Subject: Rotating diode for our generator wheels

Hello,

We build brushless generators for standby and ship sets. Each rectifier wheel carries six stud-mounted silicon power diodes with a flexible lead. We need a new source for the three with the cathode at the stud, 20,000 a year. The opposite polarity will be a separate order. Our fitters go by colour, and this one must be plainly blue.

Each diode must block 1200 V repetitive peak and carry 200 A mean in half waves with its seat at 85 °C, or 100 A at 125 °C. It must survive a 3 kA half wave of 10 ms. Air on the wheel runs from -40 °C upwards and is damp, salty and sometimes oily. The sets start and stop several times a day, so allow for 40,000 heating cycles over 20 years.

The wheel turns at 3000 rpm, and no point of the diode lies more than 250 mm from the shaft's centre. The diode's axis is radial. Some wheels have the stud pointing outward, others inward, and one diode has to serve both.

It screws into a live heat sink with an M20 x 2.5 hole tapped 30 mm deep, using our 41 mm torque spanner. The body must fit a 55 mm circle, and the lead must be free to bend within 75 mm of the seat. The lead goes to an M8 bolt on a flat fuse bar, 160 mm from the seat measured along its run. Total mass may be 550 g at most. A failed diode is changed with hand tools, with the machine stopped.

We can pay 30 euros each. I know you assemble power semiconductors, buy your silicon finished, and have four people on one shift in the clean room. That is about 20 minutes of their time per diode, so please design for it.

Regards,
Purchasing, rotating machines

## Design

**What the wheel does to a diode**

At 3000 rpm and 250 mm the acceleration is 314² × 0.25 = 24,600 m/s², about 2500 g. A diode at the 550 g limit would pull 13.5 kN on its stud. With the stud inward, every loose piece tries to leave the seat; with the stud outward, it is pressed on. The inward case sizes the clamp and the stud.

Half waves of 200 A mean are 314 A rms. A 24 mm wafer of this rating loses about 260 W, nearly all of which must leave through the seat. The silicon may reach 150 °C.

**Holding silicon through 40,000 cycles**

Soldering the wafer to copper is cheapest, but copper expands about 14 millionths per kelvin more than silicon. At 11 mm radius over 190 K that is 30 µm of shear in every full cycle, and solder tires. I clamp the wafer dry between two molybdenum discs, 22 mm across and 1.4 mm thick. Molybdenum cuts the slip on the silicon to about 5 µm, and the copper slides on the molybdenum. A 0.1 mm silver foil beds the lower disc on the base.

I aim at 15 MPa, which on 380 mm² is 5.7 kN. Two DIN 2093 A 28 disc springs, nested the same way up, give 2 × 2840 N when pressed 0.49 mm. Opposed nested pairs would be softer, but need two more springs and 3.2 mm more can and post.

**Setting the force without measuring the stack**

With only 0.49 mm of spring travel, a stack 0.1 mm too thick would change the travel by 20%. A spring tube staked at a fixed height would need graded shims, and clean-room time is short. Instead the tube screws down on an M32 x 1 thread: 176° from first touch is 0.49 mm, whatever the stack measures. It can be undone if the electrical test fails. A collet holds the post meanwhile, so no torque reaches the wafer.

The tube's lip pushes the springs' outer edge. Their inner edge pushes through a hardened washer, an alumina insulator, mica and the post's 3 mm head, which spread the force over the wafer. The alumina's neck stands 9 mm up round the stem and keeps the live stem from washer, springs and tube.

**The base: stud, spanner and heat path in one**

A steel base would conduct heat badly, and soft copper is too weak. With the stud inward I specify 60 N m, greased, which gives 15 to 20 kN (60 N m over 0.20 to 0.15 × 20 mm). The 16.8 mm neck then sees 20 kN / 222 mm² = 90 MPa, above the yield of annealed copper. Age-hardened CuCr1Zr yields at about 300 MPa, so it holds this, and it still conducts well; its hardness after brazing must be measured. With the stud outward, rotation presses the seat home and 16 N m is enough.

Price decides how it is made. Turned from 41 mm hexagon bar, more than half of each 65 cm³ blank becomes chips. Cold forming a slug and turning only threads and faces avoids most of that. It asks for a blank without undercuts.

**Keeping salt air out for twenty years**

A moulded plastic top lets moisture through in time. I close the diode in dry nitrogen with metal and alumina. A steel ring is silver-brazed to the base, so the final seam is steel to steel: a laser butt weld to a drawn 0.8 mm steel can, flush at 36 mm and backed by the ring's collar. The ring also holds the clamp: its inner corner reaches an estimated 200 MPa, and about 225 with the tube's own pull at speed. S235 yields at 225 in this bar size, so the ring is of S355, which yields at about 345 MPa, and 345 / 225 = 1.5.

At the top the terminal has to pass through insulated. Brazed rigidly into the ceramic, it would load the joint each time the post grows against the can, by an estimated 0.02 mm. So a 0.35 mm copper cup joins terminal and alumina, with 5 mm of free span to flex. Soft silicone covers it, and a mould carries it 6.8 mm up the terminal. The creepage is then 6 mm across the top, 3.1 round the foot of this skirt, 4.8 up and 1 over its edge, 14.9 mm in all, against the 14 mm usual for 1000 V. Left to climb by itself, the silicone would give 9.7 mm and would have to be kept clean, which nobody can do on a running wheel. A solid 1.5 mm web in the terminal stops moisture that creeps along the strands.

**The lead and its pull**

A rigid terminal cannot reach the fuse, so the lead is bare copper rope of 35 mm² in blue silicone sleeving. At speed the terminal and half the lead, about 40 g, pull with 1 kN. The thin cup must not carry that. The terminal's lower end is therefore swaged into two grooves of the post, and the pull goes to the springs. The rope's end sits in a copper band and is crimped six-sided in the upper socket.

The lug is copper tube, flattened to one side so that it lies on a bar of any width, with an 8.4 mm hole for M8.

**Making 20,000 a year**

- Can, cup, washer and discs are blanked or drawn, with round corners where metal is drawn. The discs are then lapped.
- Weld ring, spring tube and terminal are turned, each thread in one chucking with its fits.
- The post is headed from 8 mm wire; its head takes 2.8 diameters of wire, within two blows.
- Both alumina pieces are pressed, fired and ground, so they have no undercuts.
- Silicone is moulded round the wafer's edge, with the mould shutting on the discs and never on silicon. The top's mould is a ring of 15 mm bore, which lifts off over the terminal's uncrimped 14 mm end.

Wafer, disc springs, rope and sleeving are bought.

**Order of assembly**

1. Braze the ring to the base by induction, briefly, to keep the base hard. Grind the seat and lap the pedestal, which stands 0.5 mm over the ring for the plate.
2. Furnace-braze can, top insulator, cup and terminal into one cap; each seats on the next.
3. Mould the silicone round wafer and discs.
4. Stack foil, PTFE locator, wafer, post, mica, alumina, washer and springs. Screw down the tube and test.
5. Weld on the cap in nitrogen, swage the terminal on the post, test for leaks, plate, prime the cap's top so that silicone bonds to it, and pour the silicone top in its ring mould.
6. Crimp the lug on the rope, slide on the sleeve, crimp the lead into the terminal, test and label.

**Check against the brief**

- 200 A at 85 °C: to be tested. Estimated 0.18 K/W × 260 W = 47 K, so 132 °C.
- 100 A at 125 °C: to be tested. The estimate is 145 °C, only 5 K under the limit. Before release it must be worked out for the lower wafer pressure with the stud inward; if it passes 150 °C, the wafer must grow.
- 1200 V and 3 kA: the wafer is bought for 1200 V, but its order doesn't name the 3 kA yet and must; both to be tested in the finished diode. The 14.9 mm of creepage must be measured on the first moulded tops.
- 2500 g, both ways: to be tested. Stud inward, about 80 g pulls 2 kN against 5.7 kN of spring force, so nothing lifts, but the wafer's pressure falls to about 10 MPa and its cooling must be proved spinning. The stud's clamp of at least 15 kN exceeds the diode's pull of about 10.5 kN.
- -40 °C, damp, salt, oil and 40,000 cycles: to be tested, the cup above all, and the silicone for swelling in oil.
- M20, 41 mm spanner, M8: met, with an M20 x 2.5 stud 25 mm long for the 30 mm hole, 41 mm across flats and an 8.4 mm lug hole.
- 55 mm circle: met, 47.3 mm over the corners. Lead free within 75 mm: met, 65 mm.
- Reach of 160 mm: missed as drawn, 65 + 71 + 44 = 180 mm, 20 mm over the stated run. The rope must be 20 mm shorter, or the buyer must say whether the wheel has room for the slack.
- Mass: met, about 460 g (base 255, lead and lug 55, spring tube 29, the rest about 120).
- Blue: met, by sleeve and label. Change with hand tools: met; unbolt the lug, unscrew the stud.
- 30 euros: not costed. The formed base, drawn can and standard springs serve it.
- 20 minutes: to be tested. The screwed tube and the cap brazed beforehand serve it; the top's mould costs some pouring time.

Weak spots that stay open:

- The nested springs are stiff: 0.02 mm of settling costs about 0.23 kN. The settling over 20 years has to be worked out; if it is too much, opposed pairs must replace them.
- The rope runs at 314 / 35 = 9 A/mm² and relies on its short length and the wheel's draught; its temperature is to be calculated and tested. If it runs too hot, a thicker rope is needed, with terminal and lug to suit.

design.py (build123d, millimetres) builds the pieces and their assembly, and ends with product, the parts list, where each made piece names the folder of its shop programs. Its other words: joins: how the copies of a body hold; after: joints that move first; flexible: thin and springy; cables: drawn only; order: each copy with the way it comes from, and how far; stands: false if it is held, hung or bolted down; mounted: what a wall, door or bench holds; set: formed after fitting; part_of: the larger machine; in_place: wound, tied or threaded where it sits; yearly: how many are made in a year; spec: the ratings, loads, sizes and flows of such a product; tools: tool points with their payload; harnesses: wires and cables with their ends, holds and runs, cut to length; fills: oil, gas, sand, potting or vacuum in a vessel, not drawn; tolerances: datums, sizes and fits that matter, by piece.

FILE: design.py
"""Rotating stud rectifier diode, 200 A, 1200 V, cathode on the stud: a spring-clamped wafer in a sealed can."""
from math import cos, pi, radians, sin, tan

from build123d import *


PLAY = 0.2  # across, round the loose pieces of the stack
BRAZE = 0.1  # across, for the filler in round joints
CHIP = 0.2  # chamfer that keeps a ceramic's edges from chipping

# Base
STUD_D, STUD_PITCH, STUD_L, STUD_CHAMFER = 20, 2.5, 25, 2  # ISO 261 M20 x 2.5, into the heat sink
NECK_D, NECK_L, NECK_R = 16.8, 6.5, 0.6  # the thread's run-out
HEX_AF, HEX_T = 41, 12.5  # ISO 272, for a 41 mm spanner
FACE_D, SEAT_CHAMFER, TOP_CHAMFER = 40.6, 15, 30  # both faces of the hexagon; degrees at its corners
BOSS_H, PEDESTAL_D, PEDESTAL_H, EDGE = 5, 23, 2, 0.3  # the boss centres the weld ring

# Clamped stack
WAFER_D, WAFER_T, WAFER_BEVEL = 24, 0.4, 0.7  # narrow N face toward the stud, wide P face toward the lead
FOIL_T = 0.1
CONTACT_D, DISC_T = 22, 1.4  # a molybdenum disc on each face of the wafer, and the post's head
COAT_RECESS, COAT_RIM = 0.2, 0.6  # the rubber's web lies under the discs' faces, its rim stands over them
HEAD_T, STEM_D, STEM_R = 3, 8, 0.4
MICA_D, MICA_BORE, MICA_T = 25.8, 9.5, 0.25
THRUST_T, THRUST_BORE, THRUST_R = 3, 8.3, 0.3  # alumina flange
SHROUD_D, SHROUD_L = 12.4, 9  # its neck parts the stem from washer and springs
WASHER_D, WASHER_T = 20, 1.3
SPRING_D, SPRING_BORE, SPRING_T, SPRING_FREE = 28, 14.2, 1.5, 2.15  # DIN 2093 A 28
SPRINGS, SPRING_PRESSED, PRELOAD = 2, 0.49, 5700  # nested, and screwed down to these newtons: 15 MPa on the wafer
SPRING_FITTED = SPRING_FREE - SPRING_PRESSED
TUBE_D, TUBE_PITCH, TUBE_THREAD_L, TUBE_BORE = 32, 1, 6.5, 28.5  # M32 x 1; the bore guides the springs
LIP_BORE, LIP_T, KEY_D = 26, 2, 3  # the lip bears on the springs; holes for a pin spanner, which also vent it
TAKE_UP, TUBE_CHAMFER = 1, 0.6  # spare travel under the spring tube; lead-in for its thread and over the stack
LOCATOR_WALL, END_PLAY = 1, 0.4  # the PTFE stays out of the clamp's load

# Cap
CAN_D, CAN_H, CAN_R, CAN_MOUTH = 36, 29.5, 2, 31
CAN_T = 0.8
RING_T, RING_CHAMFER = 1.5, 0.7  # flush with the can, over a groove at its foot
RING_H, RING_BORE, RING_FLOOR = 6.5, 28, 1  # lower than the pedestal
RELIEF_D, RELIEF_L = 32.2, 1.5  # the run-out of the ring's thread
SEAL_T, SEAL_DEPTH, SEAL_BORE = 3, 4, 23  # the top insulator's ledge, under the can's top
CUP_D, CUP_H, CUP_T, CUP_R = 27, 2.2, 0.35, 0.7  # brazed at rim and collar, a diaphragm between them
RESIN_DROP, SKIRT_R, SKIRT_H, SKIRT_T = 0.3, 2, 6.8, 1  # moulded up the terminal, for 14.9 of creepage
TERMINAL_D, TERMINAL_OUT, CRIMP_AF, CRIMP_L, CRIMP_RAMP = 13, 21.5, 11.5, 11, 0.8
FLASH_W, FLASH_T = 13.8, 1  # ridges where the crimping dies part
FOOT_D, FOOT_RAMP, SPIGOT_D = 14.5, 0.8, 12  # the unswaged foot stands on the cup's collar
POST_SOCKET, WEB_T, TIP_GAP = 8.7, 1.5, 1.2  # the socket before swaging, the web, and the room over the post
BAND_D = 10  # the copper band on the rope's end, as long as its socket
LEAD_END_D, LEAD_SOCKET = 14, BAND_D + PLAY  # the lead's end of the terminal before crimping
SWAGED_D = 7.4  # the stem in the swage, which takes 15% off the section of both
GROOVES, GROOVE_W, GROOVE_DEPTH = (2, 4.5), 1, 0.3  # from the post's tip; the swage fills them
LABEL_W, LABEL_T, LABEL_DROP = 6, 0.1, 8
LABEL_WRAP = 350  # degrees

# Lead
ROPE_D = 8.2  # 35 mm2; the crimp presses its end and the band solid to the same size
SLEEVE_D, SLEEVE_T, SLEEVE_FLARE = 10, 0.5, 5
LEAD_STRAIGHT, LEAD_R, LEAD_BEND, LEAD_DIP = 2, 175, 21, 21
LUG_D, LUG_WALL, PALM_L, PALM_R, LUG_TWIST = 11.5, 1.5, 20, 1.2, 132
LUG_TAPER = 1.2 * LUG_D  # as long as the flattening die leaves it
LUG_HOLE, LUG_HOLE_AT = 8.4, 10  # the hole of a DIN 46235 lug for M8
BARREL_L, GRIP_L = 20, 15  # the barrel of a DIN 46235 lug for 35 mm2, and its crimped length
GRIP_AF, GRIP_D, GRIP_BORE = 9.2, 10, 6.3  # the crimp takes 12% off the copper of barrel and rope
CUFF_L, CUFF_T, CUFF_GRIP = 18.5, 0.4, 0.3  # the sleeve's stretched end on the barrel
LUG_BORE = LUG_D - 2 * LUG_WALL
PALM_W, PALM_T = pi * (LUG_D - LUG_WALL) / 2 + LUG_WALL, 2 * LUG_WALL
ROPE_L = CRIMP_L + LEAD_STRAIGHT + LEAD_R * radians(LEAD_BEND) + SLEEVE_FLARE  # drawn to the lug's mouth; it fills the barrel too
LUG_L = BARREL_L + LUG_TAPER + PALM_L

AMPS = 200  # the mean of half waves
AMPS_RMS = round(AMPS * pi / 2)

# Levels along the axis, from the seat
Z_TUBE = HEX_T + RING_FLOOR + TAKE_UP
Z_BOSS = HEX_T + BOSS_H
Z_FOIL = Z_BOSS + PEDESTAL_H
Z_WAFER = Z_FOIL + FOIL_T + DISC_T
Z_DISC = Z_WAFER + WAFER_T
Z_POST = Z_DISC + DISC_T
Z_MICA = Z_POST + HEAD_T
Z_THRUST = Z_MICA + MICA_T
Z_WASHER = Z_THRUST + THRUST_T
Z_SPRING = Z_WASHER + WASHER_T
Z_LIP = Z_SPRING + (SPRINGS - 1) * SPRING_T + SPRING_FITTED
Z_CAN = HEX_T + RING_T
Z_TOP = Z_CAN + CAN_H
Z_CUP = Z_TOP - SEAL_DEPTH
Z_SEAL = Z_CUP - SEAL_T
Z_SWAGE = Z_TOP - RESIN_DROP + FOOT_RAMP
Z_LEAD = Z_TOP + TERMINAL_OUT
Z_WEB = Z_LEAD - CRIMP_L - WEB_T

HEX_CORNER = HEX_AF / 2 / cos(radians(30))
BOSS_D = RING_BORE - 2 * BRAZE  # at brazing heat the copper takes up half of the gap
TUBE_L, POST_L = Z_LIP + LIP_T - Z_TUBE, Z_WEB - TIP_GAP - Z_POST
LOCATOR_D, LOCATOR_L = TUBE_BORE - PLAY, Z_SPRING - END_PLAY - Z_BOSS
LOCATOR_BORE = LOCATOR_D - 2 * LOCATOR_WALL
COAT_D = THRUST_D = LOCATOR_BORE - PLAY
WASHER_BORE, CUP_BORE = SHROUD_D + 2 * THRUST_R, SPIGOT_D + BRAZE
CAN_BORE = CAN_D - 2 * CAN_T
SEAL_D, COLLAR_D = CAN_BORE - BRAZE, CAN_BORE - PLAY
SEAL_H, SEAL_R, SEAL_RECESS = SEAL_T + SEAL_DEPTH - CAN_T, CAN_R - CAN_T, CUP_D + 2 * PLAY
TERMINAL_L, FOOT_L, POST_SOCKET_L = Z_LEAD - Z_CUP, SEAL_DEPTH - RESIN_DROP, Z_WEB - Z_CUP

UP = (Align.CENTER, Align.CENTER, Align.MIN)
BEND_END = Location((0, LEAD_R * (1 - cos(radians(LEAD_BEND))), LEAD_STRAIGHT + LEAD_R * sin(radians(LEAD_BEND))), (-LEAD_BEND, 0, 0))


def ring(d, bore, height, edge=0):
    """A disc, washer or tube standing on z = 0."""
    with BuildPart() as piece:
        with BuildSketch():
            Circle(d / 2)
            if bore:
                Circle(bore / 2, mode=Mode.SUBTRACT)
        extrude(amount=height)
        if edge:
            chamfer(piece.edges().filter_by(GeomType.CIRCLE), edge)
    return piece.part


def make_base():
    corner, flank = HEX_CORNER + 1, (STUD_D - NECK_D) / 2
    low, high = ((corner - FACE_D / 2) * tan(radians(a)) for a in (SEAT_CHAMFER, TOP_CHAMFER))
    with BuildPart() as base:
        with BuildSketch():
            RegularPolygon(HEX_CORNER, 6)
        extrude(amount=HEX_T)
        with BuildSketch(Plane.XZ):  # chamfered corners
            Polygon((0, 0), (FACE_D / 2, 0), (corner, low), (corner, HEX_T - high), (FACE_D / 2, HEX_T), (0, HEX_T), align=None)
        revolve(axis=Axis.Z, mode=Mode.INTERSECT)
        with BuildSketch(Plane.XZ):  # stud and neck
            Polygon((0, 0), (0, -STUD_L), (STUD_D / 2 - STUD_CHAMFER, -STUD_L), (STUD_D / 2, STUD_CHAMFER - STUD_L),
                    (STUD_D / 2, -NECK_L - flank), (NECK_D / 2, -NECK_L), (NECK_D / 2, 0), align=None)
        revolve(axis=Axis.Z)
        fillet(base.edges().filter_by(GeomType.CIRCLE).filter_by_position(Axis.Z, 0, 0).sort_by(SortBy.RADIUS)[0], NECK_R)
        for d, height in ((BOSS_D, BOSS_H), (PEDESTAL_D, PEDESTAL_H)):  # boss and pedestal
            with BuildSketch(base.faces().sort_by(Axis.Z)[-1]):
                Circle(d / 2)
            extrude(amount=height)
            chamfer(base.edges().sort_by(Axis.Z)[-1], EDGE)
    return base.part


def make_weld_ring():
    with BuildPart() as piece:
        Cylinder(CAN_D / 2, RING_T, align=UP)
        Cylinder(COLLAR_D / 2, RING_H, align=UP)
        chamfer(piece.edges().sort_by(Axis.Z)[0], RING_CHAMFER)
        chamfer(piece.edges().sort_by(Axis.Z)[-1], EDGE)
        Hole(RING_BORE / 2)
        with Locations((0, 0, RING_FLOOR)):  # the spring tube's thread
            Cylinder(TUBE_D / 2, RING_H, align=UP, mode=Mode.SUBTRACT)
            Cylinder(RELIEF_D / 2, RELIEF_L, align=UP, mode=Mode.SUBTRACT)
    return piece.part


def make_spring_tube():
    with BuildPart() as tube:
        add(ring(TUBE_D, LIP_BORE, TUBE_L))
        Cylinder(TUBE_BORE / 2, TUBE_L - LIP_T, align=UP, mode=Mode.SUBTRACT)
        chamfer(tube.edges().group_by(Axis.Z)[0], TUBE_CHAMFER)
        with Locations(Plane.YZ * Pos(0, TUBE_L / 2)):
            Hole(KEY_D / 2)
    return tube.part


def make_wafer_locator():
    return ring(LOCATOR_D, LOCATOR_BORE, LOCATOR_L)


def make_contact_foil():
    return ring(PEDESTAL_D, 0, FOIL_T)


def make_wafer():
    """The cathode is the narrow face on z = 0."""
    with BuildPart() as wafer:
        Cone(WAFER_D / 2 - WAFER_BEVEL, WAFER_D / 2, WAFER_T, align=UP)
    return wafer.part


def make_edge_coating():
    """Wraps the wafer's edge and bonds to both discs; its rim lengthens the creepage and centres the three."""
    wafer, cell = make_wafer(), WAFER_T + 2 * DISC_T
    with BuildPart() as coating:
        with BuildSketch(Plane.XZ), Locations((COAT_D / 2, WAFER_T / 2)):
            Rectangle((COAT_D - CONTACT_D) / 2, cell - 2 * COAT_RECESS, align=(Align.MAX, Align.CENTER))
            Rectangle((COAT_D - WAFER_D) / 2, cell + 2 * COAT_RIM, align=(Align.MAX, Align.CENTER))
        revolve(axis=Axis.Z)
        add(wafer, mode=Mode.SUBTRACT)
    return coating.part


def make_expansion_disc():
    return ring(CONTACT_D, 0, DISC_T)


def make_post(length=POST_L, tip=SWAGED_D):
    """As set: the swage thins and lengthens its end."""
    neck = Z_SWAGE - Z_POST
    with BuildPart() as post:
        with BuildSketch(Plane.XZ) as section:
            Polygon((0, 0), (CONTACT_D / 2, 0), (CONTACT_D / 2, HEAD_T), (STEM_D / 2, HEAD_T), (STEM_D / 2, neck - FOOT_RAMP),
                    (tip / 2, neck), (tip / 2, length), (0, length), align=None)
            fillet(section.vertices().sort_by_distance((STEM_D / 2, HEAD_T))[0], STEM_R)
            chamfer(section.vertices().sort_by_distance((tip / 2, length))[0], EDGE)
            with Locations([(tip / 2, length - drop) for drop in GROOVES]):
                Rectangle(2 * GROOVE_DEPTH, GROOVE_W, mode=Mode.SUBTRACT)
        revolve(axis=Axis.Z)
    return post.part


def make_mica_washer():
    return ring(MICA_D, MICA_BORE, MICA_T)


def make_thrust_insulator(stock=0):
    """Stock is what the flange has over its size before grinding."""
    with BuildPart() as insulator:
        with Locations((0, 0, -stock)):
            Cylinder(THRUST_D / 2 + stock, THRUST_T + 2 * stock, align=UP)
        Cylinder(SHROUD_D / 2, THRUST_T + SHROUD_L, align=UP)
        Hole(THRUST_BORE / 2)
        root = (0, SHROUD_D / 2, THRUST_T + stock)
        chamfer(insulator.edges().filter_by(GeomType.CIRCLE).sort_by_distance(root)[1:], CHIP)
        fillet(insulator.edges().sort_by_distance(root)[0], THRUST_R)
    return insulator.part


def make_pressure_washer():
    return ring(WASHER_D, WASHER_BORE, WASHER_T)


def make_disc_spring():
    """Pressed to its fitted height, with its inner edge down."""
    with BuildPart() as spring:
        with BuildSketch(Plane.XZ):
            Polygon((SPRING_BORE / 2, 0), (SPRING_D / 2, SPRING_FITTED - SPRING_T), (SPRING_D / 2, SPRING_FITTED),
                    (SPRING_BORE / 2, SPRING_T), align=None)
            fillet(vertices(), 0.12 * SPRING_T)
        revolve(axis=Axis.Z)
    return spring.part


def make_can():
    with BuildPart() as can:
        Cylinder(CAN_D / 2, CAN_H, align=UP)
        fillet(can.edges().sort_by(Axis.Z)[-1], CAN_R)
        offset(amount=-CAN_T, openings=can.faces().sort_by(Axis.Z)[0])
        Cylinder(CAN_MOUTH / 2, CAN_H, align=UP, mode=Mode.SUBTRACT)
    return can.part


def make_top_insulator(stock=0):
    """Its rounded rim seats in the can's corner, its recess centres the cup. Stock is ground off."""
    with BuildPart() as insulator:
        Cylinder(SEAL_D / 2 + stock, SEAL_H + stock, align=UP)
        fillet(insulator.edges().sort_by(Axis.Z)[-1], SEAL_R + stock)
        with Locations((0, 0, SEAL_H + stock)):
            CounterBoreHole(SEAL_BORE / 2, SEAL_RECESS / 2 - stock, SEAL_H - SEAL_T)
        chamfer(insulator.edges().group_by(Axis.Z)[0], CHIP)
    return insulator.part


def make_cap_cup():
    inner, outer = CUP_BORE / 2, CUP_BORE / 2 + CUP_T
    with BuildPart() as cup:
        with BuildSketch(Plane.XZ) as section:
            Polygon((inner, 0), (CUP_D / 2, 0), (CUP_D / 2, CUP_T), (outer, CUP_T), (outer, CUP_H), (inner, CUP_H), align=None)
            fillet(section.vertices().sort_by_distance((outer, CUP_T))[0], CUP_R)
            fillet(section.vertices().sort_by_distance((inner, 0))[0], CUP_R + CUP_T)
        revolve(axis=Axis.Z)
    return cup.part


def make_terminal():
    """As set: swaged round into the post's grooves, crimped six-sided on the lead."""
    foot, swage, floor = FOOT_D / 2, FOOT_L + FOOT_RAMP, TERMINAL_L - CRIMP_L
    with BuildPart() as terminal:
        with BuildSketch(Plane.XZ):
            Polygon((POST_SOCKET / 2, 0), (SPIGOT_D / 2, 0), (SPIGOT_D / 2, CUP_H), (foot, CUP_H), (foot, FOOT_L),
                    (TERMINAL_D / 2, swage), (TERMINAL_D / 2, TERMINAL_L), (0, TERMINAL_L), (0, POST_SOCKET_L),
                    (SWAGED_D / 2, POST_SOCKET_L), (SWAGED_D / 2, swage), (POST_SOCKET / 2, FOOT_L), align=None)
            with Locations([(SWAGED_D / 2, POST_SOCKET_L - TIP_GAP - drop) for drop in GROOVES]):
                Rectangle(2 * GROOVE_DEPTH, GROOVE_W)
        revolve(axis=Axis.Z)
        for k in range(6):  # the crimp's flats, each with the die's lead-in
            with BuildSketch(Plane.YZ.rotated((0, 0, 60 * k))):
                Polygon((TERMINAL_D / 2 + 0.1, floor), (FOOT_D / 2, TERMINAL_L), (CRIMP_AF / 2, TERMINAL_L),
                        (CRIMP_AF / 2, floor + CRIMP_RAMP), align=None)
            extrude(amount=TERMINAL_D / 2, both=True, mode=Mode.SUBTRACT)
        with Locations((0, 0, floor)):
            Box(FLASH_W, FLASH_T, CRIMP_L, rotation=(0, 0, 60), align=UP)
            Cylinder(ROPE_D / 2, CRIMP_L, align=UP, mode=Mode.SUBTRACT)
    return terminal.part


def make_resin_top():
    level, rim, collar = SEAL_DEPTH - RESIN_DROP, SEAL_DEPTH - CAN_T, CUP_BORE / 2 + CUP_T
    wall, mouth, foot, neck = SEAL_RECESS / 2, CAN_MOUTH / 2, FOOT_D / 2, TERMINAL_D / 2
    skirt, top = neck + SKIRT_T, level + SKIRT_H
    with BuildPart() as resin:
        with BuildSketch(Plane.XZ) as section:
            Polygon((wall, CUP_T), (wall, rim), (mouth, rim), (mouth, level), (skirt, level), (skirt, top), (neck, top),
                    (neck, FOOT_L + FOOT_RAMP), (foot, FOOT_L), (foot, CUP_H), (collar, CUP_H), (collar, CUP_T), align=None)
            fillet(section.vertices().sort_by_distance((collar, CUP_T))[0], CUP_R)
            fillet(section.vertices().sort_by_distance((skirt, level))[0], SKIRT_R)
        revolve(axis=Axis.Z)
    return resin.part


def make_label():
    with BuildPart() as label:
        with BuildSketch(Plane.XZ), Locations((CAN_D / 2, 0)):
            Rectangle(LABEL_T, LABEL_W, align=Align.MIN)
        revolve(axis=Axis.Z, revolution_arc=LABEL_WRAP)
    return label.part


def make_sleeve():
    """As it lies on the lead, with its far end stretched over the lug's barrel."""
    inner, grip = SLEEVE_D / 2 - SLEEVE_T, (GRIP_D - CUFF_GRIP) / 2
    ramp, end = SLEEVE_FLARE + GRIP_L, SLEEVE_FLARE + CUFF_L
    with BuildPart() as cuff:
        with BuildSketch(Plane.XZ):
            Polygon((inner, 0), (SLEEVE_D / 2, 0), (grip + CUFF_T, SLEEVE_FLARE), (grip + CUFF_T, ramp), (LUG_D / 2, end),
                    (LUG_D / 2 - CUFF_T, end), (grip, ramp), (grip, SLEEVE_FLARE), align=None)
        revolve(axis=Axis.Z)
    with BuildPart() as sleeve:
        add(ring(SLEEVE_D, 2 * inner, LEAD_STRAIGHT))
        revolve(sleeve.faces().sort_by(Axis.Z)[-1], Axis((0, LEAD_R, LEAD_STRAIGHT), (-1, 0, 0)), LEAD_BEND)
        add(BEND_END * cuff.part)
    return sleeve.part


def lug_palm():
    """The tube beyond the barrel, pressed flat to one side so that it lies on a bar of any width."""
    # The palm's back is flush with the barrel
    mouth, fold = Plane.XY.offset(BARREL_L), Plane((0, (PALM_T - LUG_D) / 2, BARREL_L + LUG_TAPER))
    with BuildPart() as palm:
        with BuildSketch(mouth):
            RectangleRounded(LUG_D, LUG_D, LUG_D / 2 - 0.02)
        with BuildSketch(fold):
            RectangleRounded(PALM_W, PALM_T, PALM_R)
        loft()
        extrude(palm.faces().sort_by(Axis.Z)[-1], PALM_L)
        with BuildSketch(mouth):
            Circle(LUG_BORE / 2)
        with BuildSketch(fold):
            Ellipse((PALM_W - PALM_T) / 2, 0.1)
        loft(mode=Mode.SUBTRACT)
        with Locations(Plane.XZ * Pos(0, LUG_L - LUG_HOLE_AT)):
            Hole(LUG_HOLE / 2)
    return palm.part


def make_lug():
    """As set: its barrel is crimped six-sided on the rope."""
    palm = lug_palm()
    with BuildPart() as lug:
        with BuildSketch():
            RegularPolygon(GRIP_AF / 2, 6, major_radius=False)
            Circle(GRIP_D / 2, mode=Mode.INTERSECT)
            Circle(GRIP_BORE / 2, mode=Mode.SUBTRACT)
        extrude(amount=GRIP_L)
        with BuildSketch(Plane.XZ):
            Polygon((GRIP_BORE / 2, GRIP_L), (GRIP_D / 2, GRIP_L), (LUG_D / 2, BARREL_L), (LUG_BORE / 2, BARREL_L), align=None)
        revolve(axis=Axis.Z)
        add(palm)
    return lug.part


def at(level, turn=0):
    return Location((level, 0, HEX_AF / 2), (0, 90, turn))


LEAD_AT = at(Z_LEAD, -LEAD_DIP)
LUG_AT = LEAD_AT * BEND_END * Location((0, 0, SLEEVE_FLARE), (0, 0, LUG_TWIST))

if __name__ == "__main__":
    disc, spring = make_expansion_disc(), make_disc_spring()
    assembly = Compound(children=[
        at(0, 30) * make_base(),  # Base-1
        at(HEX_T) * make_weld_ring(),  # Weld ring-1
        at(Z_TUBE) * make_spring_tube(),  # Spring tube-1
        at(Z_BOSS) * make_wafer_locator(),  # Wafer locator-1
        at(Z_FOIL) * make_contact_foil(),  # Contact foil-1
        at(Z_WAFER) * make_wafer(),  # Wafer-1
        at(Z_WAFER) * make_edge_coating(),  # Edge coating-1
        at(Z_WAFER) * Rot(X=180) * disc,  # Expansion disc-1
        at(Z_DISC) * disc,  # Expansion disc-2
        at(Z_POST) * make_post(),  # Post-1
        at(Z_MICA) * make_mica_washer(),  # Mica washer-1
        at(Z_THRUST) * make_thrust_insulator(),  # Thrust insulator-1
        at(Z_WASHER) * make_pressure_washer(),  # Pressure washer-1
        *[at(Z_SPRING + k * SPRING_T) * spring for k in range(SPRINGS)],  # Disc spring
        at(Z_CAN) * make_can(),  # Can-1
        at(Z_SEAL) * make_top_insulator(),  # Top insulator-1
        at(Z_CUP) * make_cap_cup(),  # Cap cup-1
        at(Z_CUP) * make_terminal(),  # Terminal-1
        at(Z_CUP) * make_resin_top(),  # Resin top-1
        at(Z_TOP - LABEL_DROP - LABEL_W) * make_label(),  # Label-1
        LEAD_AT * make_sleeve(),  # Sleeve-1
        LUG_AT * make_lug(),  # Lug-1
    ])

OUT, BACK = [1, 0, 0], [-1, 0, 0]
LUG_WAY = Plane(LUG_AT).z_dir
STACK = ["Contact foil-1", "Wafer locator-1", "@wafer", "Post-1", "Mica washer-1", "Thrust insulator-1", "Pressure washer-1",
         "Disc spring-1", "Disc spring-2"]

product = {
    "name": "Rotating stud rectifier diode, 200 A, 1200 V",
    "yearly": 20000,
    "part_of": "rectifier wheel of a brushless generator",
    "stands": False,
    "mounted": ["Base-1"],
    "pieces": {
        "Base": {"folder": "base", "material": "copper CuCr1Zr", "finish": "nickel",
                 "threads": [{"male": True, "d": STUD_D, "pitch": STUD_PITCH, "from": [0, 0, -STUD_L], "to": [0, 0, -NECK_L]}]},
        "Weld ring": {"folder": "weld_ring", "material": "steel S355", "finish": "nickel",
                      "threads": [{"male": False, "d": TUBE_D, "pitch": TUBE_PITCH, "from": [0, 0, RING_H], "to": [0, 0, RING_FLOOR + RELIEF_L]}]},
        "Spring tube": {"folder": "spring_tube", "material": "mild steel S235", "finish": "nickel",
                        "threads": [{"male": True, "d": TUBE_D, "pitch": TUBE_PITCH, "from": [0, 0, 0], "to": [0, 0, TUBE_THREAD_L]}]},
        "Wafer locator": {"folder": "wafer_locator", "material": "PTFE", "finish": "white plastic"},
        "Contact foil": {"folder": "contact_foil", "material": "fine silver", "finish": "silver"},
        "Wafer": {"bought": "rectifier diode chip 24 x 0.4, 1200 V 200 A, 260 W lost", "material": "silicon",
                  "finish": "dark grey", "grams": 0.4},
        "Edge coating": {"folder": "edge_coating", "material": "silicone", "finish": "red rubber"},
        "Expansion disc": {"folder": "expansion_disc", "material": "molybdenum", "finish": "nickel"},
        "Post": {"folder": "post", "material": "copper OFHC", "finish": "silver", "set": True},
        "Mica washer": {"folder": "mica_washer", "material": "mica sheet", "finish": "#b9a77c plastic"},
        "Thrust insulator": {"folder": "thrust_insulator", "material": "ceramic Al2O3", "finish": "white ceramic"},
        "Pressure washer": {"folder": "pressure_washer", "material": "steel C45", "finish": "steel"},
        "Disc spring": {"bought": "DIN 2093 disc spring A 28, 28 x 14.2 x 1.5, pressed from 2.15 to 1.66 high at 2840 N",
                        "material": "spring steel 51CrV4", "finish": "phosphated, dark grey", "grams": 5.4},
        "Can": {"folder": "can", "material": "steel DC01", "finish": "nickel"},
        "Top insulator": {"folder": "top_insulator", "material": "ceramic Al2O3", "finish": "white ceramic"},
        "Cap cup": {"folder": "cap_cup", "material": "copper OFHC", "finish": "nickel"},
        "Terminal": {"folder": "terminal", "material": "copper OFHC", "finish": "nickel", "set": True},
        "Resin top": {"folder": "resin_top", "material": "silicone", "finish": "black plastic"},
        "Label": {"folder": "label", "material": "polyester film", "finish": "#0b55c4 plastic", "flexible": True},
        "Sleeve": {"bought": "silicone insulating sleeving 9 x 0.5, blue, cut from the reel", "material": "silicone",
                   "finish": "#0a2596 plastic", "grams": 2},
        "Lug": {"folder": "lug", "material": "copper ETP", "finish": "tin", "set": True},
    },
    "joins": [
        ["Weld ring-1", "Base-1", "solder"],  # silver-brazed by induction at 660 C, too briefly to anneal the base
        *[["Edge coating-1", copy, "overmould"] for copy in ("Wafer-1", "Expansion disc-1", "Expansion disc-2")],
        ["Top insulator-1", "Can-1", "braze"],
        ["Cap cup-1", "Top insulator-1", "braze"],
        ["Terminal-1", "Cap cup-1", "braze"],
        ["Can-1", "Weld ring-1", "weld"],  # a flush butt seam backed by the collar, laser-welded in nitrogen
        ["Terminal-1", "Post-1", "crimp"],
        *[["Resin top-1", copy, "overmould"] for copy in ("Can-1", "Top insulator-1", "Cap cup-1", "Terminal-1")],
        ["Label-1", "Can-1", "glue"],
        ["Sleeve-1", "Lug-1", "press"],  # its bore of 9 is stretched over the barrel
    ],
    "tolerances": {
        "Base": {"general": "ISO 2768-mK", "datums": [[TUBE_D / 2, 0, 0], [BOSS_D / 2, 0, HEX_T + 1]],
                 "features": [{"at": [0, 0, Z_FOIL], "place": 0.02, "ra": 0.4},  # lapped flat within 0.001
                              {"at": [BOSS_D / 2, 0, HEX_T + 1], "size": "h8"}]},
        "Weld ring": {"general": "ISO 2768-fH", "datums": [[TUBE_D / 2, 0, 0], [RING_BORE / 2, 0, RING_FLOOR / 2]],
                      "features": [{"at": [RING_BORE / 2, 0, RING_FLOOR / 2], "size": "H8"}, {"at": [COLLAR_D / 2, 0, RING_H / 2], "size": "h9"}]},
        "Can": {"general": "ISO 2768-mK", "features": [{"at": [CAN_BORE / 2, 0, CAN_H / 2], "size": [-0.07, 0.07]}]},
        "Top insulator": {"general": "ISO 2768-mK", "features": [{"at": [SEAL_D / 2, 0, SEAL_T], "size": "h7"}]},
        "Cap cup": {"general": "ISO 2768-fH", "features": [{"at": [CUP_BORE / 2, 0, CUP_H - CUP_R], "size": [-0.07, 0.07]}]},
        "Terminal": {"general": "ISO 2768-fH", "features": [{"at": [SPIGOT_D / 2, 0, CUP_H / 2], "size": "h8"}]},
    },
    "fills": [{"in": "Can-1", "of": "nitrogen gas", "litres": 0.006}],
    "harnesses": [{
        "name": "Lead",
        "after": "Lug-1",
        "ends": {"terminal": {"on": "Terminal-1", "drawn": "Terminal-1", "by": "ferrule", "fitted_in_place": True, "after": "@lead",
                              "at": list(at(Z_LEAD - CRIMP_L).position), "out": OUT},
                 "lug": {"on": "Lug-1", "drawn": "Lug-1", "by": "ring M8", "at": list(LUG_AT.position), "out": list(-LUG_WAY)}},
        "runs": [["terminal", round(ROPE_L, 1), "lug"]],
        "cables": [{"kind": f"1x35 bare copper rope with a copper end band of {BAND_D} outside", "d": ROPE_D, "from": "terminal", "to": "lug",
                    "cores": [["A", "1", "1", "copper", AMPS_RMS]]}],
    }],
    "order": [
        {"put": ["Base-1"]},
        {"put": ["Weld ring-1"], "from": OUT, "travel": 10},  # then the pedestal is lapped
        {"group": "wafer", "steps": [
            {"put": ["Expansion disc-1"]},
            {"put": ["Wafer-1"], "from": OUT, "travel": 5},
            {"put": ["Expansion disc-2"], "from": OUT, "travel": 5},
            {"put": ["Edge coating-1"], "in_place": "poured"}]},
        *[{"put": [copy], "from": OUT, "travel": 35} for copy in STACK],
        # A collet centres the stem and keeps it from turning; the tube goes 176 degrees on from first touch
        {"put": ["Spring tube-1"], "from": OUT, "travel": 40},
        {"group": "cap", "steps": [  # each piece seats on the next in the furnace
            {"put": ["Can-1"]},
            {"put": ["Top insulator-1"], "from": BACK, "travel": 30},
            {"put": ["Cap cup-1"], "from": OUT, "travel": 10},
            {"put": ["Terminal-1"], "from": OUT, "travel": 10}]},
        {"put": ["@cap"], "from": OUT, "travel": 45},
        {"put": ["Resin top-1"], "in_place": "poured"},
        {"group": "lead", "steps": [
            {"put": ["Lug-1"]},  # crimped on the rope before the sleeve goes on
            {"put": ["Sleeve-1"], "from": list(-LUG_WAY), "travel": 25}]},  # threaded along the whole rope
        {"put": ["@lead"], "from": OUT, "travel": 15},
        {"put": ["Label-1"], "in_place": "wound"},  # stuck on in less than one turn
    ],
    # Volts are the peak reverse rating, amps the mean forward current, ka a surge of 10 ms
    "spec": {"volts": 1200, "amps": AMPS, "ka": 3, "watts_lost": 260, "cooling": "through the seat into the wheel's heat sink",
             "rpm": 3000, "celsius": [-40, 125], "hot": {"Wafer-1": 150}, "polarity": "stud cathode, lead anode",
             "derating": "200 A up to a seat at 85 C, 100 A at 125 C",
             "mounting": "axis radial, seat and thread greased; 16 N m with the stud outward, 60 N m with the stud inward",
             "loads": [{"on": "Spring tube-1", "newtons": PRELOAD, "way": OUT},
                       {"on": "Terminal-1", "newtons": 1000, "way": OUT}],  # with half the lead at 2500 g; the post takes it to the springs
             "swap": {"pull": OUT, "grip": "Base-1", "release": "unscrew", "live": False, "tools": True},
             "mates": [["Base-1", "M20"], ["Lug-1", "lug M8"]]},
}
